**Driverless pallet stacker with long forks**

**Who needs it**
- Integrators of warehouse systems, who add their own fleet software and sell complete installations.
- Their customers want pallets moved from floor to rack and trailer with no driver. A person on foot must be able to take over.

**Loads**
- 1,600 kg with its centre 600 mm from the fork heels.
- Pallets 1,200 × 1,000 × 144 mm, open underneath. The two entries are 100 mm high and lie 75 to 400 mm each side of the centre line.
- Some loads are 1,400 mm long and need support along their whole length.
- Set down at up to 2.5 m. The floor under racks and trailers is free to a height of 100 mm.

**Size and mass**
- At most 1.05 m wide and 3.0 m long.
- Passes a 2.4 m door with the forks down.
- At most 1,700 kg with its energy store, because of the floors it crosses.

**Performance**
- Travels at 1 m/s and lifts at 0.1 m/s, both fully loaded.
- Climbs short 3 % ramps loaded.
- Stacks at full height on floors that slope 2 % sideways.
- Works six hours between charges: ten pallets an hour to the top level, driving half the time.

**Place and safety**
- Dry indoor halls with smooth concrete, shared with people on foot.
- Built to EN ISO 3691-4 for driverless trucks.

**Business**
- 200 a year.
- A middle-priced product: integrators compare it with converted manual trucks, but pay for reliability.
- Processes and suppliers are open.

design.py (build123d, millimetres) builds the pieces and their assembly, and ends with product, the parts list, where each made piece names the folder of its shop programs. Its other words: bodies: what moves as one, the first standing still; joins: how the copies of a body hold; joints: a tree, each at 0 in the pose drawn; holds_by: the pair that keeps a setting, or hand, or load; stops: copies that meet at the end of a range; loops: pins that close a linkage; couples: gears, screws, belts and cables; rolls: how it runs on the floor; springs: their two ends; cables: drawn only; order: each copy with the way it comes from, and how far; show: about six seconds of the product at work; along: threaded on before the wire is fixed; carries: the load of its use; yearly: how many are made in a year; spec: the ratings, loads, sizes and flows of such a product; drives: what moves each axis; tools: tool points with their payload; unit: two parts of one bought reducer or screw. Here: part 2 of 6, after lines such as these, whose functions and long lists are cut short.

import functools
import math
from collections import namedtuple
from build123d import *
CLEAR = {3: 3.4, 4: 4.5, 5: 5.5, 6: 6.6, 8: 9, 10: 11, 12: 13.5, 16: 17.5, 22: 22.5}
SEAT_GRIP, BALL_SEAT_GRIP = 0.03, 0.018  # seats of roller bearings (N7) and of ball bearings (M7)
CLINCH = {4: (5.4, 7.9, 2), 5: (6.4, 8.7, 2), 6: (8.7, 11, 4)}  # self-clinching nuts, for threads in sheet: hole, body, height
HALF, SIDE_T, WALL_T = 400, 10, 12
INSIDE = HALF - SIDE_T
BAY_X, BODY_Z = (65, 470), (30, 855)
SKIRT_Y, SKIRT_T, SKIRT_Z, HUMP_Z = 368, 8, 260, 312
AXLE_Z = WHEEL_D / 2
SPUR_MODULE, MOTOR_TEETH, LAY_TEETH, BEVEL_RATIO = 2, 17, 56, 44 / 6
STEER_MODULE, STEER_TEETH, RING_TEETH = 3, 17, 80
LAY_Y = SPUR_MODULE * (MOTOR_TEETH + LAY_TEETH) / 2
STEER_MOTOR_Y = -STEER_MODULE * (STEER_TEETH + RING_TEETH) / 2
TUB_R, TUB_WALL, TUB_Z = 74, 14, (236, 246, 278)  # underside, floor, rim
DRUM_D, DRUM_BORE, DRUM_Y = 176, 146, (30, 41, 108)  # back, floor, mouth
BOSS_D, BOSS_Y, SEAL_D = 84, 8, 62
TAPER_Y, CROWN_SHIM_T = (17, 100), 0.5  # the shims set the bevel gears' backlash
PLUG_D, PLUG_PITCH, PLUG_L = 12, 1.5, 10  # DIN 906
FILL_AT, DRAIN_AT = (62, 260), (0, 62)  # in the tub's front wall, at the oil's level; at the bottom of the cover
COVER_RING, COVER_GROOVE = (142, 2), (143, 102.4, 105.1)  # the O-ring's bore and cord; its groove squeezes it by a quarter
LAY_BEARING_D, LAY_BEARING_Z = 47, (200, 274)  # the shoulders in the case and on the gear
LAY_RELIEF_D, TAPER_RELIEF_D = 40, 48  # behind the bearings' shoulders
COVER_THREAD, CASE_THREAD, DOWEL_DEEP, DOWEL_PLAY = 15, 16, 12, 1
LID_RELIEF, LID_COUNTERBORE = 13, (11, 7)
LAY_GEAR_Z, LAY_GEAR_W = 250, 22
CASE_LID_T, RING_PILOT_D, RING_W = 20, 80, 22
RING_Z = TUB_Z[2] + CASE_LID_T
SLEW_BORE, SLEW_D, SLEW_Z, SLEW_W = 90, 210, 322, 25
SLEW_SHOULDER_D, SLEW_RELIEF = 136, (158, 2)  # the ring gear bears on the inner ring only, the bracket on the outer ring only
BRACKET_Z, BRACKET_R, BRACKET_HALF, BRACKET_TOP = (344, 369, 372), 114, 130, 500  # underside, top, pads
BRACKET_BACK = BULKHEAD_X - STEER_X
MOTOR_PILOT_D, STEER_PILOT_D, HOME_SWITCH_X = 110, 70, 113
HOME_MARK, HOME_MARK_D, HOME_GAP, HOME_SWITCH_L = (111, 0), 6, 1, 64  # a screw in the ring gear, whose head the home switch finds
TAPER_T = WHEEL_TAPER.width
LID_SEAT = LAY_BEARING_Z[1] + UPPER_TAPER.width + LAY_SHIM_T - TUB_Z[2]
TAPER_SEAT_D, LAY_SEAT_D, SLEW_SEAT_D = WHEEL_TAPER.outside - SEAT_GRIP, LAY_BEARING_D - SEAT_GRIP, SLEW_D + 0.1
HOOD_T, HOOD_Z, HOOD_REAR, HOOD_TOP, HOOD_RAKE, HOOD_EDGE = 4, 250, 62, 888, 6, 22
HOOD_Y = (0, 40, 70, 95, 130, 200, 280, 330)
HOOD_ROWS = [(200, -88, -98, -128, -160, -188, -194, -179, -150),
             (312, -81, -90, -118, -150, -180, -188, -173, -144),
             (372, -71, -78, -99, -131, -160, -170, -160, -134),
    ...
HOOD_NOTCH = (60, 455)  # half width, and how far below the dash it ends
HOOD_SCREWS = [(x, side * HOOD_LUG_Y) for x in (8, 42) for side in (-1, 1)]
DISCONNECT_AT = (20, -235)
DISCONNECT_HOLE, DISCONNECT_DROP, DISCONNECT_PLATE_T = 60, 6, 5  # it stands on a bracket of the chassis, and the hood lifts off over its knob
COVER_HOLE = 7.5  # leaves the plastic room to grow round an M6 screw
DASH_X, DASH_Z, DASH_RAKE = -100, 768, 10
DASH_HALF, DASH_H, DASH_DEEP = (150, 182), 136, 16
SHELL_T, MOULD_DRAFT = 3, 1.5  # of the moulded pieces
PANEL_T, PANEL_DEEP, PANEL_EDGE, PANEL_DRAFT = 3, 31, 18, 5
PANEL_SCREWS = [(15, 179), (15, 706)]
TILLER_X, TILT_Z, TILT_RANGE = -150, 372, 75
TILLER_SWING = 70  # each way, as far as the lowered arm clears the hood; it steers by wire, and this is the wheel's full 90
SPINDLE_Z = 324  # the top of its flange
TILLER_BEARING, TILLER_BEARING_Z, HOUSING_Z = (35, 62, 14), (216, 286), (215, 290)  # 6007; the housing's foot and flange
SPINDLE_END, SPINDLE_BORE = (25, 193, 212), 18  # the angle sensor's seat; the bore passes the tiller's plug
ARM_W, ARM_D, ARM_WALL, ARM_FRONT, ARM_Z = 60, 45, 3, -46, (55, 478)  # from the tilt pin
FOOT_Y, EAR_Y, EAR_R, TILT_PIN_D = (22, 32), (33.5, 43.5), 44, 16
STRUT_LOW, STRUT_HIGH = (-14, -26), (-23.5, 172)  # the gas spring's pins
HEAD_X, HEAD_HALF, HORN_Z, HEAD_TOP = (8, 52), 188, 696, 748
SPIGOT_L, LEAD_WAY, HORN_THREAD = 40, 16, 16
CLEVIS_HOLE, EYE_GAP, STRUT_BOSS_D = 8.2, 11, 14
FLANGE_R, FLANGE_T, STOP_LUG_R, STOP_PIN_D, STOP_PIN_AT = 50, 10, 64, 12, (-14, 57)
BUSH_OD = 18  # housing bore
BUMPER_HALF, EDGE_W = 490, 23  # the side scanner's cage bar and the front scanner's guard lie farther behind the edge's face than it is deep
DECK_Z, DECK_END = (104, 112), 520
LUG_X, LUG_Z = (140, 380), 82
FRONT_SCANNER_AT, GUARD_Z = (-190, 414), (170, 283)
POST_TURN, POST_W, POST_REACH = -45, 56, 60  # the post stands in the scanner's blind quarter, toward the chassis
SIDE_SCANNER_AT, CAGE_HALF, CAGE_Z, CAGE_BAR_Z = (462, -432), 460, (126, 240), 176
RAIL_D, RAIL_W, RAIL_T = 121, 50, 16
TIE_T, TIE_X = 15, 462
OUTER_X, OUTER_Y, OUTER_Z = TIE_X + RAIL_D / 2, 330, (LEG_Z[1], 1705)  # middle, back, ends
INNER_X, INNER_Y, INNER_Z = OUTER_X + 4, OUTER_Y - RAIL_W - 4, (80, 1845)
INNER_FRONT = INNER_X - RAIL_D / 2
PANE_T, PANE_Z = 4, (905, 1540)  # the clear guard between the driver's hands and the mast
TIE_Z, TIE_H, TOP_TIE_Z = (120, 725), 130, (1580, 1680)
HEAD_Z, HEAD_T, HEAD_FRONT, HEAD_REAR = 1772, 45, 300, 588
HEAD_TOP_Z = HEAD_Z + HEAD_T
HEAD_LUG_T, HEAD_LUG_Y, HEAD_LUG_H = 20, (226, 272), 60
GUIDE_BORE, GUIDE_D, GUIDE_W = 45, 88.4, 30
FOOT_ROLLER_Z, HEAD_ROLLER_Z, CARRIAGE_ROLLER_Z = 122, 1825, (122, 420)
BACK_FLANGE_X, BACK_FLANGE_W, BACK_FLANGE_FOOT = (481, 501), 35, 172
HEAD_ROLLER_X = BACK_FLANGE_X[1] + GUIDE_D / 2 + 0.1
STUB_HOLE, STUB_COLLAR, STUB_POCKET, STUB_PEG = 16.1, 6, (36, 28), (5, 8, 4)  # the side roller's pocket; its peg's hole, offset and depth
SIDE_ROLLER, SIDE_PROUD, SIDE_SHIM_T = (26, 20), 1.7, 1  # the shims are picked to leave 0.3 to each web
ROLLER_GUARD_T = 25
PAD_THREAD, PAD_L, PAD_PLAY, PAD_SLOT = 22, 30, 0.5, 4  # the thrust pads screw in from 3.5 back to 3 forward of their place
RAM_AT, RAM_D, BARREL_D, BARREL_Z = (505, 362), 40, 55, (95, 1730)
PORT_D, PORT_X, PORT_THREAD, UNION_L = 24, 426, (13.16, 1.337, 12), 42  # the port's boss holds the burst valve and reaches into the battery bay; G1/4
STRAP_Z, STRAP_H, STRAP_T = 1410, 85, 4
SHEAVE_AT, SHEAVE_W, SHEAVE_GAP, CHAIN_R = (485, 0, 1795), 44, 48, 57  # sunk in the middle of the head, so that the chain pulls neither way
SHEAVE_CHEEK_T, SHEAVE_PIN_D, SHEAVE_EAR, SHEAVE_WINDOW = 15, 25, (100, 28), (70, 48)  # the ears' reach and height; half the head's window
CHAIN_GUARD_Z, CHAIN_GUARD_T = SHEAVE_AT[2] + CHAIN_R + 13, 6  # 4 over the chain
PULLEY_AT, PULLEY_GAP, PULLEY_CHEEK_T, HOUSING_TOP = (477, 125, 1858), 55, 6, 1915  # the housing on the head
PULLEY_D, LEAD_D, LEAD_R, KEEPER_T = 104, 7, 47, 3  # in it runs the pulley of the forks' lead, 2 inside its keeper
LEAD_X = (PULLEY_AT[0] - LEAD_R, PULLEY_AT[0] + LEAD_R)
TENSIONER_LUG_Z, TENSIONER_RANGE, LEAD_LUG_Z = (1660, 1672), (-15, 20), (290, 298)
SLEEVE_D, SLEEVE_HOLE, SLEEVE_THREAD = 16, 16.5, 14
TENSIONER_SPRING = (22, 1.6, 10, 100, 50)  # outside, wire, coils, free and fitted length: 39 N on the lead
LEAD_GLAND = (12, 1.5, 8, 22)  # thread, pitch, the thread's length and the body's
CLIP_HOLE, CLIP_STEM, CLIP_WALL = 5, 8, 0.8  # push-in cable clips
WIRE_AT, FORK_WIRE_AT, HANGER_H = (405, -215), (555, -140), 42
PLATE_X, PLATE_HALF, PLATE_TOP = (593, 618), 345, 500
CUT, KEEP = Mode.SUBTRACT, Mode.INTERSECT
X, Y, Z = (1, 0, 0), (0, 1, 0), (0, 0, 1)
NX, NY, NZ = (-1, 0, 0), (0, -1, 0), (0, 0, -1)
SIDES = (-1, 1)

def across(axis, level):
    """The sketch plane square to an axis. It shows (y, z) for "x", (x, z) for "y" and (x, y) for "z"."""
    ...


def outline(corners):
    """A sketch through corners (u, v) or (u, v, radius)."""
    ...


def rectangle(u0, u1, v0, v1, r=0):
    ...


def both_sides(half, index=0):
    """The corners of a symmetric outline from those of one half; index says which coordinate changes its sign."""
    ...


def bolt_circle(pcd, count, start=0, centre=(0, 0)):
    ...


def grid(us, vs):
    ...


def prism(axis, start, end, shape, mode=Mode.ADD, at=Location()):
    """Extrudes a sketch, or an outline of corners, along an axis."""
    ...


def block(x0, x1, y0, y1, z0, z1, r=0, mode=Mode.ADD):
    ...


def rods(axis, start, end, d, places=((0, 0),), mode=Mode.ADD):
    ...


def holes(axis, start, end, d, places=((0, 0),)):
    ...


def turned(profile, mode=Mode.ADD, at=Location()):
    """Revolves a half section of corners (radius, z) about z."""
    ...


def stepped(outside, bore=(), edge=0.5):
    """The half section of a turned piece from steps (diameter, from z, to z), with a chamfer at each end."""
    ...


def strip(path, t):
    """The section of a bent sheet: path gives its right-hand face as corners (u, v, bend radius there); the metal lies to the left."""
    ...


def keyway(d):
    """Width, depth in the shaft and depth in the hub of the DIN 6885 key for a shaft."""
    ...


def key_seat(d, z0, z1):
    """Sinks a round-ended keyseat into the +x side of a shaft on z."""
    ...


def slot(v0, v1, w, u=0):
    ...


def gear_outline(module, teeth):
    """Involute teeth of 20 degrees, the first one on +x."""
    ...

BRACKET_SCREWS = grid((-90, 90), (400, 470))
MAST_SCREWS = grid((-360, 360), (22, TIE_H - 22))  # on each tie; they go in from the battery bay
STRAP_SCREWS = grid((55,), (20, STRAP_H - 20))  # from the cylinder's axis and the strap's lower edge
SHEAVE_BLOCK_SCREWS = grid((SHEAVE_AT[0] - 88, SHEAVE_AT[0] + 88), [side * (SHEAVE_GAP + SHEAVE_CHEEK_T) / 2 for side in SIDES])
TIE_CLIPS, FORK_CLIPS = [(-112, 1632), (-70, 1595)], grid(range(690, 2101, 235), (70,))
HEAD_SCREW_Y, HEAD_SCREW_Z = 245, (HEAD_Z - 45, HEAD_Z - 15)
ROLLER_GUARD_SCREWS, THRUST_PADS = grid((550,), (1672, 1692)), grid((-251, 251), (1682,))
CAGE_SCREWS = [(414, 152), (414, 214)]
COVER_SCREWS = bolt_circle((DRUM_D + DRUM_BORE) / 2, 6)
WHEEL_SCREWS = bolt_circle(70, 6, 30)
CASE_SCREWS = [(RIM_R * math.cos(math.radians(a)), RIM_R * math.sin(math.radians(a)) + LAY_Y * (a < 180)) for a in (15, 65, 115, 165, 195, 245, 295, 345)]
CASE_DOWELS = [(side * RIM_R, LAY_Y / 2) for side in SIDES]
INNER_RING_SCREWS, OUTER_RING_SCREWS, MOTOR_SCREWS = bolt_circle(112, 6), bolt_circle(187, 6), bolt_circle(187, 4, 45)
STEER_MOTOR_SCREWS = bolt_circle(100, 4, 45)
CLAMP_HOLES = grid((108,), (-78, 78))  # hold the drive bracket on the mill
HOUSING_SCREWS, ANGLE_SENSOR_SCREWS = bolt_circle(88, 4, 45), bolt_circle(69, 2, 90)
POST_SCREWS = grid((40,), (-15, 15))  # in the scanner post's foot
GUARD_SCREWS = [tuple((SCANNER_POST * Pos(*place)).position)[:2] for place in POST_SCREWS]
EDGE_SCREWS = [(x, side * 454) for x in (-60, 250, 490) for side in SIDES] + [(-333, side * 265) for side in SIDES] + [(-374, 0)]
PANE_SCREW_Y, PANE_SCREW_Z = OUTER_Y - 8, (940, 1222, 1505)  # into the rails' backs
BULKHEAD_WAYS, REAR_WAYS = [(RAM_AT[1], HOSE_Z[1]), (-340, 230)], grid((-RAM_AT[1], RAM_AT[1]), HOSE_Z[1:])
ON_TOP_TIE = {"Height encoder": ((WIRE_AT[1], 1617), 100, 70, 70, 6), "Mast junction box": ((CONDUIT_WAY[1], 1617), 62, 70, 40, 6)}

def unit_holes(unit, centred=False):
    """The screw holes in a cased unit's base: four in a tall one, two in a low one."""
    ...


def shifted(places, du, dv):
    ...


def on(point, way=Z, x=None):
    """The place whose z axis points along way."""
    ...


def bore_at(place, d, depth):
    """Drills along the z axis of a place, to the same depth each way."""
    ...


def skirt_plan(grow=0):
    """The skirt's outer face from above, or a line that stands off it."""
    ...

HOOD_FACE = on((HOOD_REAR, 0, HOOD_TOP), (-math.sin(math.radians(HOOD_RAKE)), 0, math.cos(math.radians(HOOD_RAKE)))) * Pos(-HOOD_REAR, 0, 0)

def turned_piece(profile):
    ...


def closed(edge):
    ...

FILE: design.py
@functools.cache
def hood_body(inset=0):
    """The solid under the hood's outer face, or under a face that lies inset inside it."""
    rear, steps = 90, [0, 4, 7, 9.7, 13.3, 20.3, 28.3, 34, 38.5, 46, 53.5]
    sections = []
    for z, *xs in HOOD_ROWS:
        half = [(x, y) for x, y in zip(xs, HOOD_Y)] + [(xs[-1] + 36, 347), ((xs[-1] + 36 + rear) / 2, 354), (rear, 359.5)]
        points = [Vector(x, -y, z) for x, y in half[:0:-1]] + [Vector(x, y, z) for x, y in half]
        sections.append(closed(Edge.make_spline(points, parameters=[-s for s in steps[:0:-1]] + steps)))
    body = Solid.make_loft(sections)
    if inset:
        skin, rows, columns, sections = body.faces().sort_by(SortBy.AREA)[-1], 14, 48, []
        for j in range(rows + 1):
            points = [skin.position_at(i / columns, j / rows) - skin.normal_at(i / columns, j / rows) * inset for i in range(columns + 1)]
            points = [Vector(rear if i in (0, columns) else p.X, p.Y, HOOD_ROWS[-(j > 0)][0] if j in (0, rows) else p.Z) for i, p in enumerate(points)]
            sections.append(closed(Edge.make_spline(points, parameters=list(range(columns + 1)))))
        body = Solid.make_loft(sections)
    body = body.split(Plane(HOOD_FACE).offset(-inset), Keep.BOTTOM).solid()
    brow = body.faces().sort_by(Axis.Z)[-1].edges().sort_by(SortBy.LENGTH)[-1]
    return body.fillet(HOOD_EDGE - inset, [brow]).solid()


DASH_FACE = on((DASH_X, 0, DASH_Z), (-math.cos(math.radians(DASH_RAKE)), 0, math.sin(math.radians(DASH_RAKE))), NY)
DASH_CONTROLS = {"Key switch": (-20, -32), "Battery gauge": (55, 12), "Service socket": (135, 14)}


def dash_outline(inset=0):
    narrow, wide = DASH_HALF
    return outline(both_sides([(narrow - inset, inset - DASH_H / 2, 45 - inset), (wide - inset, DASH_H / 2 - inset, 16 - inset)]))


def hood_openings():
    """The notch that clears the tiller's console and the window for the dash, square to the dash's face."""
    half, drop = HOOD_NOTCH
    return outline(rectangle(-half, half, -drop - 80, -drop, 10)), dash_outline()


def make_hood():
    with BuildPart() as hood:
        add(hood_body())
        block(-300, HOOD_REAR, -HALF, HALF, HOOD_Z, 950, mode=KEEP)
        add(hood_body(HOOD_T), mode=CUT)
        for opening, deep in zip(hood_openings(), (130, 40)):
            prism("z", -deep, 10, opening, CUT, DASH_FACE)
        for x, y in HOOD_SCREWS:
            bore_at(HOOD_FACE * Pos(x, y), COVER_HOLE, 10)
        bore_at(HOOD_FACE * Pos(*DISCONNECT_AT), DISCONNECT_HOLE, 10)
    return hood.part


def dash_body(inset=0):
    return Solid.extrude_taper(dash_outline(inset).face(), (0, 0, inset - DASH_DEEP - SHELL_T), MOULD_DRAFT)


def make_dash():
    with BuildPart() as dash:
        add(dash_body())
        add(dash_body(SHELL_T), mode=CUT)
        holes("z", -DASH_DEEP - SHELL_T, 0, CLEAR[22], DASH_CONTROLS.values())
    return dash.part


def panel_body(inset=0, past=0):
    """The side panel as a solid: it rises along -y from its rim at y = 0, and runs on past the rim with its draft."""
    slope, deep = math.tan(math.radians(PANEL_DRAFT)), PANEL_DEEP - inset
    rim = outline([(HOOD_REAR, BODY_Z[0], 24), (HOOD_REAR, 864, 24), (-14, 864, 30), (-110, 560, 1250), (-110, BODY_Z[0], 24)]).face()
    section = lambda y: Plane.XZ.offset(-y) * (rim.outer_wire().offset_2d(y * slope - inset) if y * slope - inset else rim.outer_wire())
    body = Solid.make_loft([section(past), section(-deep)], ruled=True)
    return body.fillet(PANEL_EDGE - inset, body.faces().sort_by(Axis.Y)[0].edges()).solid()


@functools.cache
def make_near_side_panel():
    with BuildPart() as panel:
        add(panel_body())
        add(panel_body(PANEL_T, 1), mode=CUT)
        holes("y", -PANEL_DEEP, 0, COVER_HOLE, PANEL_SCREWS)
    return panel.part


def make_far_side_panel():
    near = make_near_side_panel()
    with BuildPart() as panel:
        mirror(near, Plane.XZ)
    return panel.part


# ---------------------------------------------------------------- bumper
def bumper_plan(grow=0):
    """The deck's outer edge from above, or a line that stands off it."""
    half, sweep = BUMPER_HALF - EDGE_W + grow, math.radians(13.5)
    nose = -413 - grow / math.cos(sweep)
    return both_sides([(DECK_END, half), (nose + half * math.tan(sweep), half, 140 + grow), (nose, 0, 900 + grow)], 1)


def make_bumper_deck():
    t = DECK_Z[1] - DECK_Z[0]
    with BuildPart() as deck:
        prism("z", 0, t, bumper_plan())
        prism("z", 0, t, skirt_plan(1), CUT)
        block(-112, DECK_END + 10, -HALF - 1, HALF + 1, 0, t, 4, CUT)
        holes("z", 0, t, 5, EDGE_SCREWS)
        holes("z", 0, t, CLEAR[6], GUARD_SCREWS)
    return deck.part


def make_bumper_lug():
    with BuildPart() as lug:
        prism("z", 0, 8, [(-22, -20, 6), (22, -20, 6), (22, DECK_Z[0] - LUG_Z), (-22, DECK_Z[0] - LUG_Z)])
        holes("z", 0, 8, CLEAR[8])
    return lug.part


def make_no_step_mark():
    with BuildPart() as mark:
        block(-80, 80, -20, 20, 0, 0.5, 4)
    return mark.part


FRONT_SCANNER_PCD = 50
FRONT_SCANNER_SCREWS = bolt_circle(FRONT_SCANNER_PCD, 2, 90, FRONT_SCANNER_AT)


def make_scanner_post():
    """About the scanner's axis, with its upright on +x."""
    with BuildPart() as post:
        prism("y", -POST_W / 2, POST_W / 2, strip([(-40, DECK_Z[1]), (POST_REACH, DECK_Z[1], 8), (POST_REACH, GUARD_Z[1] + 4, 8), (-27, GUARD_Z[1] + 4)], 4))
        holes("z", DECK_Z[1], DECK_Z[1] + 4, CLINCH[6][0], POST_SCREWS)
        holes("z", GUARD_Z[1], GUARD_Z[1] + 4, CLEAR[5], bolt_circle(FRONT_SCANNER_PCD, 2, 90 - POST_TURN))
    return post.part


GUARD_PLAN = [(FRONT_SCANNER_AT[0] + x, FRONT_SCANNER_AT[1] + y, *r) for x, y, *r in both_sides([(42, 44), (-53, 44, 6)], 1)]


def make_scanner_guard():
    x, y = FRONT_SCANNER_AT
    with BuildPart() as guard:
        prism("z", GUARD_Z[0], GUARD_Z[1] + 4, strip(GUARD_PLAN, 3))
        prism("y", y - 44, y - 41, [(x + 30, GUARD_Z[0]), (x + 50, GUARD_Z[0]), (x + 50, GUARD_Z[1] + 4), (x - 2, GUARD_Z[1] + 4), (x - 2, GUARD_Z[1] - 6, 3), (x + 30, GUARD_Z[1] - 6)], CUT)  # clears the post
        holes("y", y - 44, y - 41, 18, [(x - 10, 215)])  # the scanner's plug
    return guard.part


def make_guard_roof():
    with BuildPart() as roof:
        prism("z", 0, 3, GUARD_PLAN)
        holes("z", 0, 3, CLEAR[5], FRONT_SCANNER_SCREWS)
    return roof.part


SIDE_SCANNER_SCREWS = shifted([(-18, 0), (18, 0)], *SIDE_SCANNER_AT)
CAGE_BAR_SCREWS = shifted([(-32, 0), (32, 0)], SIDE_SCANNER_AT[0], CAGE_BAR_Z - 15)


def make_scanner_cage():
    low, high = CAGE_Z
    with BuildPart() as cage:
        prism("x", 400, 500, strip([(-CAGE_HALF, low), (-HALF, low, 6), (-HALF, high, 6), (-CAGE_HALF, high)], 3))
        prism("z", low, high, [(400, -425), (425, -CAGE_HALF), (400, -CAGE_HALF)], CUT)
        holes("y", -HALF - 3, -HALF, CLEAR[6], CAGE_SCREWS)
        holes("y", -HALF - 3, -HALF, CLINCH[4][0], CAGE_BAR_SCREWS)
        holes("z", low, low + 3, CLEAR[4], SIDE_SCANNER_SCREWS)
    return cage.part


def make_cage_bar():
    x, y = SIDE_SCANNER_AT
    with BuildPart() as bar:
        prism("x", x - 38, x + 38, strip([(-HALF - 3, CAGE_BAR_Z - 24), (-HALF - 3, CAGE_BAR_Z, 6), (-CAGE_HALF - 4, CAGE_BAR_Z)], 3))
        block(x - 38, x + 38, -CAGE_HALF - 4, 20 - HALF, *CAGE_Z, 10, KEEP)
        block(x - 26, x + 26, y - 26, 20 - HALF, *CAGE_Z, 2, CUT)
        holes("y", -HALF - 6, -HALF - 3, CLEAR[4], CAGE_BAR_SCREWS)
    return bar.part


# ---------------------------------------------------------------- drive unit: on the steering axis
def tub_outline(r):
    return slot(-r, LAY_Y + r, 2 * r)


ON_AXLE = on((0, 0, AXLE_Z), Y, X)
DRAFT = math.tan(math.radians(1.5))


def gear_case_body(stock=0):
    """The gear case's outside, drafted from its parting at x = 0, with stock on its three machined faces."""
    with BuildPart(mode=Mode.PRIVATE) as body:
        prism("z", TUB_Z[0], TUB_Z[2] + stock, tub_outline(TUB_R))
        rise = lambda x: x * DRAFT
        prism("y", -100, 200, both_sides([(0, TUB_Z[0]), (100, TUB_Z[0] + rise(100)), (100, TUB_Z[2] + stock - rise(100) * bool(stock)), (0, TUB_Z[2] + stock)]), KEEP)
        with BuildPart():
            rods("y", DRUM_Y[0], DRUM_Y[2] + stock, DRUM_D, [(0, AXLE_Z)])
            prism("z", 0, 250, both_sides([(0, DRUM_Y[0]), (100, DRUM_Y[0] + rise(100)), (100, DRUM_Y[2] + stock - rise(100) * bool(stock)), (0, DRUM_Y[2] + stock)]), KEEP)
        with BuildPart():
            rods("y", BOSS_Y - stock, DRUM_Y[1], BOSS_D, [(0, AXLE_Z)])
            prism("z", 0, 250, both_sides([(0, BOSS_Y - stock), (100, BOSS_Y - stock + rise(100) * bool(stock)), (100, 50), (0, 50)]), KEEP)
        with BuildSketch(Plane.XY.offset(160)):
            with Locations((0, LAY_Y - 1)):
                Ellipse(54, 33)
        extrude(amount=TUB_Z[1] - 162)
    return body.part


def make_gear_case():
    with BuildPart() as case:
        add(gear_case_body())
        prism("z", TUB_Z[1], TUB_Z[2], tub_outline(TUB_R - TUB_WALL), CUT)
        holes("z", LAY_BEARING_Z[0], TUB_Z[1], LAY_SEAT_D, [(0, LAY_Y)])
        holes("z", 180, LAY_BEARING_Z[0], LAY_RELIEF_D, [(0, LAY_Y)])
        axle = [(0, AXLE_Z)]
        holes("y", DRUM_Y[1], DRUM_Y[2], DRUM_BORE, axle)
        holes("y", BOSS_Y, TAPER_Y[0], SEAL_D, axle)
        holes("y", BOSS_Y, TAPER_Y[0] + TAPER_T, TAPER_SEAT_D, axle)
        holes("y", BOSS_Y, DRUM_Y[1], TAPER_RELIEF_D, axle)
        holes("y", DRUM_Y[2] - COVER_THREAD, DRUM_Y[2], 6, shifted(COVER_SCREWS, 0, AXLE_Z))
        holes("z", TUB_Z[2] - CASE_THREAD, TUB_Z[2], 6, CASE_SCREWS)
        holes("z", TUB_Z[2] - DOWEL_DEEP, TUB_Z[2], 6, CASE_DOWELS)
        holes("x", -TUB_R, TUB_WALL - TUB_R, PLUG_D, [FILL_AT])
    return case.part


COVER_SPIGOT_D = DRUM_BORE - 0.06
CASE_COVER = stepped([(70, 93, 100), (COVER_SPIGOT_D, 100, COVER_GROOVE[1]), COVER_GROOVE, (COVER_SPIGOT_D, COVER_GROOVE[2], DRUM_Y[2]), (DRUM_D, DRUM_Y[2], DRUM_Y[2] + 8), (76, DRUM_Y[2] + 8, 138)],
                     [(TAPER_RELIEF_D, 93, TAPER_Y[1]), (TAPER_SEAT_D, TAPER_Y[1], 131), (SEAL_D, 131, 138)])


def make_case_cover():
    with BuildPart() as cover:
        turned(CASE_COVER)
        holes("z", DRUM_Y[2], DRUM_Y[2] + 8, CLEAR[6], COVER_SCREWS)
        holes("z", 100, DRUM_Y[2] + 8, PLUG_D, [DRAIN_AT])
    return cover.part


SHAFT_END = TAPER_Y[1] + TAPER_T - 0.5
WHEEL_SHAFT = stepped([(44.95, -22, -8), (90, -8, 6), (45, 6, TAPER_Y[0]), (30.01, TAPER_Y[0], SHAFT_END)], edge=1)
CROWN_KEY = (43, 93)


def make_wheel_shaft():
    with BuildPart() as shaft:
        turned(WHEEL_SHAFT)
        key_seat(30, *CROWN_KEY)
        holes("z", -8, 6, 10, WHEEL_SCREWS)
        holes("z", SHAFT_END - 21, SHAFT_END, 10)
    return shaft.part


def gear(module, teeth, width, blank, keyed=0, drilled=None):
    """A turned blank with its teeth hobbed from z = 0 up, and a keyway on +x for a shaft of that size."""
    with BuildPart() as wheel:
        rim = module * (teeth - 3.5)
        turned(blank)
        rods("z", -10, width + 10, rim, mode=KEEP)
        if keyed:
            w, _, rise = keyway(keyed)
            block(0, keyed / 2 + rise, -w / 2, w / 2, -1, width + 5, mode=CUT)
        if drilled:
            drilled()
        extrude(Face(gear_outline(module, teeth), [Wire.make_circle(rim / 2)]), width, dir=Z)
    return wheel.part


PINION_W = 23
MOTOR_PINION = stepped([(SPUR_MODULE * (MOTOR_TEETH + 2) + 0.02, 0, PINION_W)], [(14, 0, PINION_W)], 0.3)
LAY_GEAR = stepped([(SPUR_MODULE * (LAY_TEETH + 2) + 0.02, 0, LAY_GEAR_W), (28, LAY_GEAR_W, LAY_GEAR_W + 2)], [(20, 0, LAY_GEAR_W + 2)], 0.3)
STEER_PINION = stepped([(STEER_MODULE * (STEER_TEETH + 2) + 0.02, 0, RING_W)], [(22, 0, RING_W)], 0.3)
RING_GEAR = stepped([(RING_PILOT_D - 0.04, -6, 0), (STEER_MODULE * (RING_TEETH + 2) + 0.02, 0, RING_W), (SLEW_SHOULDER_D, RING_W, SLEW_Z - RING_Z), (SLEW_BORE - 0.03, SLEW_Z - RING_Z, 30)], [(56, -6, 22), (72, 22, 30)])


def make_motor_pinion():
    return gear(SPUR_MODULE, MOTOR_TEETH, PINION_W, MOTOR_PINION, 14)


def make_layshaft_gear():
    return gear(SPUR_MODULE, LAY_TEETH, LAY_GEAR_W, LAY_GEAR, 20)


def make_steering_pinion():
    return gear(STEER_MODULE, STEER_TEETH, RING_W, STEER_PINION, 22)


def make_ring_gear():
    def drilled():
        holes("z", 0, 30, CLEAR[8], INNER_RING_SCREWS)
        holes("z", 0, RING_W, HOME_MARK_D, [HOME_MARK])
    return gear(STEER_MODULE, RING_TEETH, RING_W, RING_GEAR, drilled=drilled)


def make_case_lid():
    with BuildPart() as lid:
        prism("z", 0, CASE_LID_T, tub_outline(TUB_R))
        holes("z", 0, CASE_LID_T, RING_PILOT_D)
        holes("z", 0, LID_SEAT, LAY_SEAT_D, [(0, LAY_Y)])
        holes("z", 0, LID_RELIEF, LAY_RELIEF_D, [(0, LAY_Y)])
        holes("z", 0, CASE_LID_T, CLEAR[6], CASE_SCREWS)
        holes("z", CASE_LID_T - LID_COUNTERBORE[1], CASE_LID_T, LID_COUNTERBORE[0], CASE_SCREWS)
        holes("z", 0, CASE_LID_T, 8, INNER_RING_SCREWS)
        holes("z", 0, CASE_LID_T, 6, CASE_DOWELS[:1])
        with BuildSketch(), Locations(CASE_DOWELS[1]):
            SlotCenterToCenter(2 * DOWEL_PLAY, 6)
        extrude(amount=DOWEL_DEEP, mode=CUT)
    return lid.part


def bracket_body(stock=0):
    """The drive bracket as cast, drawn upward, with stock on its underside, pads and back."""
    low, top, pads = BRACKET_Z
    back, half, lobe = BRACKET_BACK + stock, BRACKET_HALF, (0, STEER_MOTOR_Y)
    with BuildPart(mode=Mode.PRIVATE) as body:
        with BuildSketch(Plane.XY.offset(low - stock)):
            Circle(BRACKET_R)
            with Locations(lobe):
                RectangleRounded(104, 104, 20)
            add(outline([(0, -half), (BRACKET_BACK - 10, -half), (BRACKET_BACK - 10, half), (45, half, 30), (0, BRACKET_R - 1)]))
        extrude(amount=top - low + stock, taper=1.5)
        with BuildSketch(Plane.XY.offset(top)):
            Circle(BRACKET_R - 10)
            with Locations(lobe):
                RectangleRounded(94, 94, 15)
        extrude(amount=pads + stock - top, taper=1.5)
        with BuildPart():
            prism("y", -half - 2, half + 2, [(55, low - stock), (back + stock, low - stock), (back, BRACKET_TOP), (BRACKET_BACK - 20, BRACKET_TOP, 4), (BRACKET_BACK - 30, 440, 120), (55, top + 2)])
            prism("x", 0, back + stock, both_sides([(half + 1, low - stock), (half - 4, BRACKET_TOP, 12)]), KEEP)
            with BuildSketch(Plane.XY.offset(top)):
                add(outline(rectangle(0, BRACKET_BACK - 26, 18 - half, half - 18, 8)))
            extrude(amount=BRACKET_TOP - top, taper=-1.5, mode=CUT)
    return body.part


def make_drive_bracket():
    low, _, pads = BRACKET_Z
    with BuildPart() as bracket:
        add(bracket_body())
        holes("z", low, SLEW_Z + SLEW_W, SLEW_SEAT_D)
        holes("z", low, SLEW_Z + SLEW_W + SLEW_RELIEF[1], SLEW_RELIEF[0])
        holes("z", low, pads, MOTOR_PILOT_D)
        holes("z", low, pads, STEER_PILOT_D, [(0, STEER_MOTOR_Y)])
        holes("z", low, pads, CLEAR[8], OUTER_RING_SCREWS + CLAMP_HOLES)
        holes("z", low, pads, 8, MOTOR_SCREWS + shifted(STEER_MOTOR_SCREWS, 0, STEER_MOTOR_Y))
        holes("z", low, pads, 12, [(HOME_SWITCH_X, 0)])
        holes("x", BRACKET_BACK - 32, BRACKET_BACK, 12, BRACKET_SCREWS)
    return bracket.part


# ---------------------------------------------------------------- tiller: about the tilt pin
FLANGE_DROP = TILT_Z - SPINDLE_Z
SPINDLE_D, TILLER_SEAT_D, TILLER_BEARING_W = TILLER_BEARING[0] + 0.005, TILLER_BEARING[1] - BALL_SEAT_GRIP, TILLER_BEARING[2]
CONSOLE_Z, SPINDLE_GROOVE = HUMP_Z - WALL_T, (33, TILLER_BEARING_Z[0] - 1.7, TILLER_BEARING_Z[0] - 0.1)  # DIN 471 35
TILLER_HOUSING = stepped([(76, *HOUSING_Z), (100, HOUSING_Z[1], CONSOLE_Z)],
                         [(TILLER_SEAT_D, HOUSING_Z[0], TILLER_BEARING_Z[0] + TILLER_BEARING_W), (55, TILLER_BEARING_Z[0] + TILLER_BEARING_W, TILLER_BEARING_Z[1]), (TILLER_SEAT_D, TILLER_BEARING_Z[1], CONSOLE_Z)])
TILLER_SPINDLE = stepped([SPINDLE_END, (SPINDLE_D, SPINDLE_END[2], SPINDLE_GROOVE[1]), SPINDLE_GROOVE, (SPINDLE_D, SPINDLE_GROOVE[2], CONSOLE_Z), (41, CONSOLE_Z, SPINDLE_Z - FLANGE_T),
                          (2 * FLANGE_R, SPINDLE_Z - FLANGE_T, SPINDLE_Z)], [(SPINDLE_BORE, SPINDLE_END[1], SPINDLE_Z)])
TILT_PIN = stepped([(TILT_PIN_D - 0.06, 0.3 - EAR_Y[1], EAR_Y[1] - 0.3)])


def make_tiller_housing():
    with BuildPart() as housing:
        turned(TILLER_HOUSING)
        holes("z", HOUSING_Z[1], HUMP_Z, CLEAR[6], HOUSING_SCREWS)
        holes("z", HOUSING_Z[0], HOUSING_Z[0] + 10, 3, ANGLE_SENSOR_SCREWS)
    return housing.part


def make_tiller_spindle():
    return turned_piece(TILLER_SPINDLE)


def make_stop_lug():
    flank = [Vector(STOP_PIN_AT[0] + STOP_PIN_D / 2, y).rotate(Axis.Z, -TILLER_SWING) for y in (FLANGE_R - 10, STOP_LUG_R + 20)]
    with BuildPart() as lug:
        prism("z", 0, FLANGE_T, both_sides([(p.X, p.Y) for p in flank], 1))
        rods("z", 0, FLANGE_T, 2 * STOP_LUG_R, mode=KEEP)
        holes("z", 0, FLANGE_T, 2 * FLANGE_R)
    return lug.part


def make_tiller_ear():
    t = EAR_Y[1] - EAR_Y[0]
    with BuildPart() as ear:
        rods("y", 0, t, 2 * EAR_R)
        prism("y", 0, t, rectangle(-22, 22, -FLANGE_DROP, 0))
        holes("y", 0, t, TILT_PIN_D)
        holes("y", 0, t, 15, [STRUT_LOW])  # the way in for the gas spring's pin
    return ear.part

def make_gas_spring_lug():
    x, z = STRUT_LOW
    with BuildPart() as lug:
        prism("y", 0, 5, [(2, -FLANGE_DROP), (26, -FLANGE_DROP), (26, 5 - FLANGE_DROP), (x - 2, z + 12, 8), (x - 15, z - 1, 8)])
        holes("y", 0, 5, CLEVIS_HOLE, [STRUT_LOW])
    return lug.part


def make_tiller_cheek():
    """Its heel stands on the spindle's flange when the tiller is up, its toe when it is down."""
    toe = Vector(-35, -FLANGE_DROP).rotate(Axis.Z, -TILT_RANGE)
    with BuildPart() as cheek:
        prism("y", 0, FOOT_Y[1] - FOOT_Y[0], [(30, -FLANGE_DROP), (30, 12, 30), (ARM_FRONT + ARM_D, ARM_Z[0]), (ARM_FRONT, ARM_Z[0]), (toe.X, toe.Y), (ARM_FRONT, 0), (ARM_FRONT, ARM_FRONT, 44), (2, ARM_FRONT), (10, -FLANGE_DROP)])
        holes("y", 0, FOOT_Y[1] - FOOT_Y[0], BUSH_OD)
    return cheek.part


def make_tiller_shin():
    with BuildPart() as shin:
        prism("x", 0, ARM_WALL, rectangle(-FOOT_Y[0], FOOT_Y[0], -6, ARM_Z[0]))
    return shin.part


ARM_X, ARM_R, YOKE_SCREW_Z = ARM_FRONT + ARM_D / 2, 10, ARM_Z[1] - 22


def make_tiller_arm():
    with BuildPart() as arm:
        block(ARM_FRONT, ARM_FRONT + ARM_D, -ARM_W / 2, ARM_W / 2, *ARM_Z, ARM_R)
        block(ARM_FRONT + ARM_WALL, ARM_FRONT + ARM_D - ARM_WALL, ARM_WALL - ARM_W / 2, ARM_W / 2 - ARM_WALL, *ARM_Z, ARM_R - ARM_WALL, CUT)
        holes("y", -ARM_W, ARM_W, STRUT_BOSS_D, [STRUT_HIGH])
        holes("y", -ARM_W, ARM_W, CLEAR[5], [(ARM_X, YOKE_SCREW_Z)])
    return arm.part


STRUT_BOSS = stepped([(STRUT_BOSS_D - 0.1, EYE_GAP / 2, ARM_W / 2)], [(CLEVIS_HOLE, EYE_GAP / 2, ARM_W / 2)], 0.3)


def make_gas_spring_boss():
    return turned_piece(STRUT_BOSS)


def make_tilt_pin():
    with BuildPart() as pin:
        turned(TILT_PIN)
        for side in SIDES:
            holes("z", side * (EAR_Y[1] - 16), side * EAR_Y[1], 6)
    return pin.part


CAP_INSIDE = [(9, 0), (9.8, 26), (40.8, 20, 17.5), (EAR_R - 2.5, 0)]


def make_hub_cap():
    with BuildPart() as cap:
        turned([(CLEAR[6] / 2, 0), *CAP_INSIDE, (EAR_R, 0), (43.2, 22, 20), (7.3, 29), (6.5, SHELL_T), (CLEAR[6] / 2, SHELL_T)])
    return cap.part


HEAD_MID, CROTCH = sum(HEAD_X) / 2, [(0, 578), (62, 614)]
HORN_SCREWS, SWITCH_SCREWS = grid((HEAD_MID,), (19 - HEAD_HALF, HEAD_HALF - 19)), grid((HEAD_MID + 14,), (-22, 22))


def spigot_outline(stock=0):
    wall = ARM_WALL + 0.15 - stock
    return outline(rectangle(ARM_FRONT + wall, ARM_FRONT + ARM_D - wall, wall - ARM_W / 2, ARM_W / 2 - wall, ARM_R - wall))


def yoke_body(stock=0):
    """The yoke as cast, drafted from the middle of its horns, with stock on their ends and on its spigot."""
    neck = [(0, ARM_X, ARM_D, ARM_W), (24, ARM_X + 9, 46, 61), (48, HEAD_MID - 22, 48, 64), (70, HEAD_MID - 8, 48, 70), (94, HEAD_MID + 2, 36, 74)]
    horns = outline(both_sides([(26, 536, 14), (70, 572, 40), (HEAD_HALF, 612, 60), (HEAD_HALF, HORN_Z + 30), (HEAD_HALF - 38, HORN_Z + 30), (HEAD_HALF - 38, 642, 24), (*CROTCH[1], 30), (*CROTCH[0], 12)]))
    with BuildPart(mode=Mode.PRIVATE) as body:
        extrude(across("x", HEAD_MID) * horns, HEAD_X[1] - HEAD_MID, dir=X, taper=2)
        fillet([e for e in body.faces().sort_by(Axis.X)[-1].edges() if e.center().Z < HORN_Z + 28], 11)
        prism("y", -200, 200, [(HEAD_MID, HORN_Z + 1.5 * stock), (HEAD_MID + 40, HORN_Z + 0.9 * stock), (HEAD_MID + 40, HORN_Z + 40), (HEAD_MID, HORN_Z + 40)], CUT)
        mirror(about=across("x", HEAD_MID))
        for rise, x, deep, wide in neck:
            with BuildSketch(Plane.XY.offset(ARM_Z[1] + rise)):
                with Locations((x, 0)):
                    RectangleRounded(deep, wide, ARM_R)
        loft()
        prism("z", ARM_Z[1] - SPIGOT_L, ARM_Z[1], spigot_outline(stock))
    return body.part


def make_tiller_yoke():
    with BuildPart() as yoke:
        add(yoke_body())
        holes("z", ARM_Z[1] - SPIGOT_L, ARM_Z[1] + 14, LEAD_WAY, [(ARM_X, 0)])
        bore_at(SLANT_WAY, LEAD_WAY, SLANT_L / 2)
        holes("y", -ARM_W, ARM_W, 5, [(ARM_X, YOKE_SCREW_Z)])
        holes("z", HORN_Z - HORN_THREAD, HORN_Z, 5, HORN_SCREWS)
    return yoke.part


SLANT_WAY, SLANT_L = on((ARM_X + 29, 0, ARM_Z[1] + 58), (0.5, 0, 0.866)), 120  # the lead's way from the arm into the grip


def drafted_block(corners, z0, z1, edge, cut=None):
    """A block that narrows upward, with its top edges rounded; cut is a plane for its top."""
    body = Solid.extrude_taper((across("z", z0) * outline(corners)).face(), (0, 0, z1 - z0), MOULD_DRAFT)
    body = body.split(cut, Keep.BOTTOM).solid() if cut else body
    return body.fillet(edge, max(body.faces(), key=lambda face: face.normal_at().Z).edges()).solid()


GRIP_GATE = (HEAD_MID + 28, 0)


def grip_body(inset=0):
    """The switch housing and the two handles as a solid, running on below the grip's lower edge."""
    foot = 570
    housing = drafted_block(rectangle(HEAD_X[0] + 2 + inset, 104 - inset, inset - 56, 56 - inset, 22 - inset), foot, HEAD_TOP - inset, 12 - inset)
    slope = Plane((0, HEAD_HALF, HORN_Z + 22), x_dir=X, z_dir=(0, 0.15, 1)).offset(-inset)
    handle = drafted_block(rectangle(HEAD_MID - 18 + inset, HEAD_MID + 20 - inset, 10, HEAD_HALF + 3 - inset, 16 - inset), foot, HEAD_TOP + 10, 9 - inset, slope)
    handle = handle.split(Plane.XZ.offset(-30), Keep.BOTTOM)
    return housing.fuse(handle, handle.mirror(Plane.XZ))


def under_grip():
    """The room below the grip's lower edge, from the front."""
    return both_sides([(0, CROTCH[0][1] + 4), (CROTCH[1][0], CROTCH[1][1] + 3), (CROTCH[1][0] + 6, HORN_Z + 12, 16), (HEAD_HALF - 42, HORN_Z), (250, HORN_Z), (250, 500)])


def make_tiller_grip():
    outside = grip_body()
    with BuildPart() as grip:
        add(outside)
        add(grip_body(SHELL_T), mode=CUT)
        for x, y in HORN_SCREWS:
            turned([(0, HORN_Z), (7.5, HORN_Z), (8.2, HORN_Z + 30), (0, HORN_Z + 30)], at=Pos(x, y))
        add(outside, mode=KEEP)
        for x, y in HORN_SCREWS:
            turned([(0, HORN_Z + SHELL_T), (4.8, HORN_Z + SHELL_T), (5.6, HORN_Z + 33), (0, HORN_Z + 33)], CUT, Pos(x, y))
        for x, y in SWITCH_SCREWS:
            turned([(0, HEAD_TOP - 16), (4.6, HEAD_TOP - 16), (5, HEAD_TOP - 1), (0, HEAD_TOP - 1)], at=Pos(x, y))
            turned([(0, HEAD_TOP - 16), (1.75, HEAD_TOP - 16), (1.95, HEAD_TOP), (0, HEAD_TOP)], CUT, Pos(x, y))
        prism("x", 0, 120, under_grip(), CUT)
        holes("z", HORN_Z, HORN_Z + SHELL_T, CLEAR[5], HORN_SCREWS)
        holes("z", HEAD_TOP - SHELL_T, HEAD_TOP, LEAD_WAY, [(HEAD_MID + 12, 0)])  # the switch's lead
    return grip.part


# ---------------------------------------------------------------- mast
def rail(z0, z1):
    """A mast channel with its back on y = 0, open toward +y."""
    with BuildPart() as channel:
        block(-RAIL_D / 2, RAIL_D / 2, 0, RAIL_W, z0, z1)
        block(RAIL_T - RAIL_D / 2, RAIL_D / 2 - RAIL_T, RAIL_T, RAIL_W, z0, z1, mode=CUT)
    return channel.part


def outer_rail(side):
    channel = rail(*OUTER_Z)
    with BuildPart() as drilled:
        add(channel)
        holes("x", side * RAIL_D / 2, side * (RAIL_D / 2 - 13), 6, grid((OUTER_Y - PANE_SCREW_Y,), PANE_SCREW_Z))
        holes("y", 0, RAIL_T, CLEAR[8], [(side * (OUTER_X - x), z) for x, z in ROLLER_GUARD_SCREWS])
        holes("y", 0, RAIL_T, 8, [(side * (OUTER_X - x), z) for x, z in shifted(STRAP_SCREWS, RAM_AT[0], STRAP_Z)])
    return drilled.part


def make_near_outer_rail():
    return outer_rail(-1)


def make_far_outer_rail():
    return outer_rail(1)


def make_head_roller_plate():
    """Carries on the outer rail's web; butt welded to it."""
    rear, top, step = TIE_X + RAIL_D, HEAD_ROLLER_Z + 34, BACK_FLANGE_X[0] + 5
    with BuildPart() as plate:
        prism("y", 0, RAIL_T, [(TIE_X, OUTER_Z[1]), (rear, OUTER_Z[1]), (rear, top, 25), (step, top, 18), (step, HEAD_Z - 6, 6), (TIE_X, HEAD_Z - 6, 6)])
        holes("y", 0, RAIL_T, STUB_HOLE, [(HEAD_ROLLER_X, HEAD_ROLLER_Z)])
    return plate.part


def make_roller_guard():
    """Fills the channel under the head roller, and keeps fingers and dirt out of its nip."""
    with BuildPart() as guard:
        prism("y", 0, ROLLER_GUARD_T, rectangle(BACK_FLANGE_X[1] + 2, TIE_X + RAIL_D - RAIL_T - 2, OUTER_Z[1] - 45, HEAD_ROLLER_Z - 50, 4))
        holes("y", 0, ROLLER_GUARD_T, 8, ROLLER_GUARD_SCREWS)
    return guard.part


PANE_SCREWS = grid((-PANE_SCREW_Y, PANE_SCREW_Y), PANE_SCREW_Z)


def make_mast_guard():
    with BuildPart() as pane:
        prism("x", -PANE_T, 0, rectangle(-PANE_SCREW_Y - 14, PANE_SCREW_Y + 14, *PANE_Z, 10))
        holes("x", -PANE_T, 0, COVER_HOLE, PANE_SCREWS)
    return pane.part


def inner_rail(side):
    channel = rail(*INNER_Z)
    with BuildPart() as drilled:
        add(channel)
        holes("y", 0, 9, STUB_HOLE, [(side * (INNER_X - OUTER_X), FOOT_ROLLER_Z)])
        holes("x", side * RAIL_D / 2, side * (RAIL_D / 2 - RAIL_T), 12, grid((INNER_Y - HEAD_SCREW_Y,), HEAD_SCREW_Z))
    return drilled.part


def make_near_inner_rail():
    return inner_rail(-1)


def make_far_inner_rail():
    return inner_rail(1)


def make_back_flange():
    """The head roller's track. A jig sets it off the rail's front face; its welds are bevelled, and dressed on the roller's side."""
    with BuildPart() as flange:
        block(*BACK_FLANGE_X, 0, BACK_FLANGE_W, BACK_FLANGE_FOOT, INNER_Z[1])
    return flange.part


def make_mast_tie():
    with BuildPart() as tie:
        prism("x", 0, TIE_T, rectangle(2 - INSIDE, INSIDE - 2, 0, TIE_H, 10))
        holes("x", 0, TIE_T, 12, MAST_SCREWS)
        holes("x", 0, TIE_T, PORT_D + 6, shifted(REAR_WAYS, 0, -TIE_Z[1]))  # in the upper tie the cylinders' ports pass here
    return tie.part


def make_top_tie():
    """Its ends rise to the top of the rails, and are tapped for the thrust pads."""
    low, high = TOP_TIE_Z
    with BuildPart() as tie:
        prism("x", 0, TIE_T, both_sides([(OUTER_Y, low, 10), (OUTER_Y, OUTER_Z[1], 10), (222, OUTER_Z[1], 10), (197, high, 10)]))
        holes("x", 0, TIE_T, 6, [place for unit in ON_TOP_TIE.values() for place in unit_holes(unit)])
        holes("x", 0, TIE_T, PAD_THREAD, THRUST_PADS)
        holes("x", 0, TIE_T, CLIP_HOLE, TIE_CLIPS)
    return tie.part


def lead_lug(reach, z, hole):
    """Stands off its wall, which is at x = 0."""
    with BuildPart() as lug:
        prism("z", *z, both_sides([(0, 28), (reach + 20, 20, 10)], 1))
        holes("z", *z, hole, [(reach, 0)])
    return lug.part


def make_tensioner_lug():
    return lead_lug(TIE_X - TIE_T - LEAD_X[0], TENSIONER_LUG_Z, SLEEVE_HOLE)


def make_lead_lug():
    return lead_lug(PLATE_X[0] - LEAD_X[1], LEAD_LUG_Z, LEAD_GLAND[0])


SLEEVE_SEAT, SLEEVE_SHOULDER, SLEEVE_GROOVE = TENSIONER_LUG_Z[0] - TENSIONER_SPRING[4], TENSIONER_LUG_Z[0] - TENSIONER_RANGE[1], TENSIONER_LUG_Z[1] - TENSIONER_RANGE[0]
SLEEVE_Z = (SLEEVE_SEAT - 16, SLEEVE_GROOVE + 5)
TENSIONER_SLEEVE = stepped([(24, SLEEVE_Z[0], SLEEVE_SEAT), (18.4, SLEEVE_SEAT, SLEEVE_SHOULDER), (SLEEVE_D, SLEEVE_SHOULDER, SLEEVE_GROOVE), (15.2, SLEEVE_GROOVE, SLEEVE_GROOVE + 1.1),
                            (SLEEVE_D, SLEEVE_GROOVE + 1.1, SLEEVE_Z[1])], [(LEAD_GLAND[0] - LEAD_GLAND[1], *SLEEVE_Z)])  # DIN 471 16


def make_tensioner_sleeve():
    """The gland in its foot clamps the forks' lead, and the spring pushes it down."""
    with BuildPart() as sleeve:
        turned(TENSIONER_SLEEVE)
        holes("z", SLEEVE_Z[0], SLEEVE_Z[0] + SLEEVE_THREAD, LEAD_GLAND[0])
    return sleeve.part


def make_tensioner_spring():
    d, wire, _, _, fitted = TENSIONER_SPRING
    with BuildPart() as spring:
        rods("z", 0, fitted, d)
        holes("z", 0, fitted, d - 2 * wire)
    return spring.part


def make_chain_lug():
    """Stands off its wall, which is at x = 0."""
    reach = TIE_X - TIE_T - (SHEAVE_AT[0] - CHAIN_R)
    with BuildPart() as lug:
        prism("z", 0, 20, both_sides([(0, 45), (reach + 30, 25, 12)], 1))
        holes("z", 0, 20, CLEAR[16], [(reach, 0)])
    return lug.part


def make_carriage_lug():
    reach = PLATE_X[0] - (SHEAVE_AT[0] + CHAIN_R)
    with BuildPart() as lug:
        prism("z", 0, 20, both_sides([(0, 50), (reach + 28, 28, 12)], 1))
        holes("z", 0, 20, CLEAR[16], [(reach, 0)])
    return lug.part


def make_cylinder_foot():
    with BuildPart() as foot:
        prism("z", 0, 20, [(TIE_X, OUTER_Y), (TIE_X + 90, OUTER_Y), (TIE_X + 80, INSIDE - 1, 20), (TIE_X, INSIDE - 1)])
        holes("z", 0, 20, CLEAR[12], [RAM_AT])
    return foot.part


def make_cylinder_strap():
    """Hooks round the barrel; its foot is screwed to the rail's back."""
    reach, rail = BARREL_D / 2 + 0.3 + STRAP_T, OUTER_Y - RAM_AT[1]
    with BuildPart() as strap:
        prism("z", 0, STRAP_H, strip([(72, rail + STRAP_T), (reach, rail + STRAP_T, 6), (reach, reach, 10), (-reach, reach, 10), (-reach, rail + 12)], STRAP_T))
        holes("y", rail, rail + STRAP_T, CLEAR[8] + 1, STRAP_SCREWS)
    return strap.part


def make_inner_tie():
    with BuildPart() as tie:
        prism("x", 0, WALL_T, rectangle(RAIL_W - INNER_Y, INNER_Y - RAIL_W, 90, 230))
    return tie.part


def make_mast_head():
    """Its ears pass in front of the back flanges to the rams; a tongue closes the sheave's window and the pulley's slot."""
    (x, _, _), (long, wide), (slot_x, slot_y, _) = SHEAVE_AT, SHEAVE_WINDOW, PULLEY_AT
    rail, neck, ear = INNER_Y + 0.5, BACK_FLANGE_X[0] - 2, OUTER_Y + 5
    far = [(INNER_FRONT, rail), (neck, rail), (neck, ear, 6), (535, ear, 6), (535, 398, 30), (455, 398, 70), (HEAD_FRONT, 170, 220)]
    tongue = [(INNER_FRONT, -135, 40), (HEAD_REAR, -85, 30), (HEAD_REAR, slot_y + 70, 20), (INNER_FRONT, slot_y + 70, 12)]
    with BuildPart() as head:
        prism("z", 0, HEAD_T, both_sides(far, 1) + tongue)
        block(x - long, x + long, -wide, wide, 0, HEAD_T, 8, CUT)
        block(slot_x - LEAD_R - 18, slot_x + LEAD_R + 18, slot_y - PULLEY_GAP / 2, slot_y + PULLEY_GAP / 2, 0, HEAD_T, 20, CUT)
        holes("z", 0, HEAD_T, 6, grid((INNER_FRONT,), (-rail, rail)))  # reliefs for the rails' corners
        holes("z", 0, HEAD_T, CLEAR[12], [(RAM_AT[0], side * RAM_AT[1]) for side in SIDES])
        holes("z", HEAD_T - 17, HEAD_T, 6, SHEAVE_BLOCK_SCREWS)
    return head.part


def make_wire_hanger():
    x, _ = WIRE_AT
    with BuildPart() as hanger:
        prism("y", -4, 4, [(x - 22, HEAD_Z), (x - 14, HEAD_Z - HANGER_H, 6), (x + 26, HEAD_Z - HANGER_H, 6), (x + 26, HEAD_Z)])
        holes("y", -4, 4, 8, [(x, HEAD_Z - HANGER_H + 12)])  # for the wire's hook
    return hanger.part


def make_head_lug():
    with BuildPart() as lug:
        prism("x", -HEAD_LUG_T, 0, [(HEAD_LUG_Y[0], HEAD_Z), (HEAD_LUG_Y[0], HEAD_Z - HEAD_LUG_H, 8), (HEAD_LUG_Y[1], HEAD_Z - HEAD_LUG_H, 8), (HEAD_LUG_Y[1], HEAD_Z)])
        holes("x", -HEAD_LUG_T, 0, CLEAR[12], grid((HEAD_SCREW_Y,), HEAD_SCREW_Z))
    return lug.part


def make_sheave_cheek():
    """Hangs in the head's window by two ears."""
    (x, _, z), (reach, high), top = SHEAVE_AT, SHEAVE_EAR, CHAIN_GUARD_Z + CHAIN_GUARD_T
    half = [(36, z - 32, 20), (62, HEAD_TOP_Z, 8), (reach, HEAD_TOP_Z), (reach, HEAD_TOP_Z + high, 4), (74, HEAD_TOP_Z + high, 8), (45, top, 10)]
    with BuildPart() as cheek:
        prism("y", 0, SHEAVE_CHEEK_T, both_sides(half), at=Pos(x, 0, 0))
        holes("y", 0, SHEAVE_CHEEK_T, SHEAVE_PIN_D, [(x, z)])
        holes("z", HEAD_TOP_Z, HEAD_TOP_Z + high, CLEAR[6], [(u, SHEAVE_CHEEK_T / 2) for u, _ in SHEAVE_BLOCK_SCREWS[::2]])
    return cheek.part


def make_chain_guard():
    with BuildPart() as guard:
        block(-40, 40, -SHEAVE_GAP / 2, SHEAVE_GAP / 2, 0, CHAIN_GUARD_T)
    return guard.part


KEEPER_HALF = HOUSING_TOP - PULLEY_AT[2]


def make_pulley_cheek():
    x, _, z = PULLEY_AT
    with BuildPart() as cheek:
        prism("y", 0, PULLEY_CHEEK_T, [(x - 100, HEAD_TOP_Z), (x + KEEPER_HALF, HEAD_TOP_Z), (x + KEEPER_HALF, HOUSING_TOP, 6), (x - KEEPER_HALF, HOUSING_TOP, 6), (x - KEEPER_HALF, z, 30)])
        holes("y", 0, PULLEY_CHEEK_T, CLEVIS_HOLE, [(x, z)])
    return cheek.part


def make_lead_keeper():
    """Closes the housing in front, on top and behind, too near the pulley's rim for the lead to leave its groove."""
    with BuildPart() as keeper:
        prism("y", -PULLEY_GAP / 2, PULLEY_GAP / 2, strip(both_sides([(KEEPER_HALF, HEAD_TOP_Z + 2), (KEEPER_HALF, HOUSING_TOP, 6)]), KEEPER_T))
    return keeper.part


# The chain's groove is 34 wide, for the 30.8 pins of BL644.
SHEAVE = stepped([(112, 0, 5), (96, 5, SHEAVE_W - 5), (112, SHEAVE_W - 5, SHEAVE_W)], [(52 - SEAT_GRIP, 0, 18), (45, 18, SHEAVE_W - 18), (52 - SEAT_GRIP, SHEAVE_W - 18, SHEAVE_W)])
HOUSING_W = SHEAVE_GAP + 2 * SHEAVE_CHEEK_T
SHEAVE_PIN = stepped([(32, -4, 0), (SHEAVE_PIN_D - 0.04, 0, HOUSING_W + 0.6), (23.9, HOUSING_W + 0.6, HOUSING_W + 1.9), (SHEAVE_PIN_D - 0.04, HOUSING_W + 1.9, HOUSING_W + 6)])
STUB_L = STUB_COLLAR + GUIDE_W
STUB_FLOOR, SIDE_ROLLER_Z = STUB_L - STUB_POCKET[1], STUB_L + SIDE_PROUD - SIDE_ROLLER[0] / 2
ROLLER_STUB = stepped([(15.9, -8, 0), (56, 0, STUB_COLLAR), (GUIDE_BORE + 0.04, STUB_COLLAR, STUB_L)])
THRUST_PAD = stepped([(PAD_THREAD, -PAD_L, 0), (19, 0, INNER_FRONT - TIE_X - PAD_PLAY)], edge=1)


def make_sheave():
    return turned_piece(SHEAVE)


def make_sheave_pin():
    return turned_piece(SHEAVE_PIN)


def make_roller_stub():
    with BuildPart() as stub:
        turned(ROLLER_STUB)
        holes("z", STUB_FLOOR, STUB_L, STUB_POCKET[0])
        holes("z", STUB_FLOOR - STUB_PEG[2], STUB_FLOOR, STUB_PEG[0], [(0, STUB_PEG[1])])
    return stub.part


def make_thrust_pad():
    """Screwed through the top tie, set to its play at the stroke's tightest place, and locked by a nut. It touches only when braking rocks the empty mast back from its head rollers."""
    with BuildPart() as pad:
        turned(THRUST_PAD)
        block(-PAD_THREAD, PAD_THREAD, -PAD_SLOT / 2, PAD_SLOT / 2, -PAD_L, PAD_SLOT - PAD_L, mode=CUT)
    return pad.part


# ---------------------------------------------------------------- carriage and forks
PALLET_SWITCH_SCREWS = grid((-45, 45), (140,))
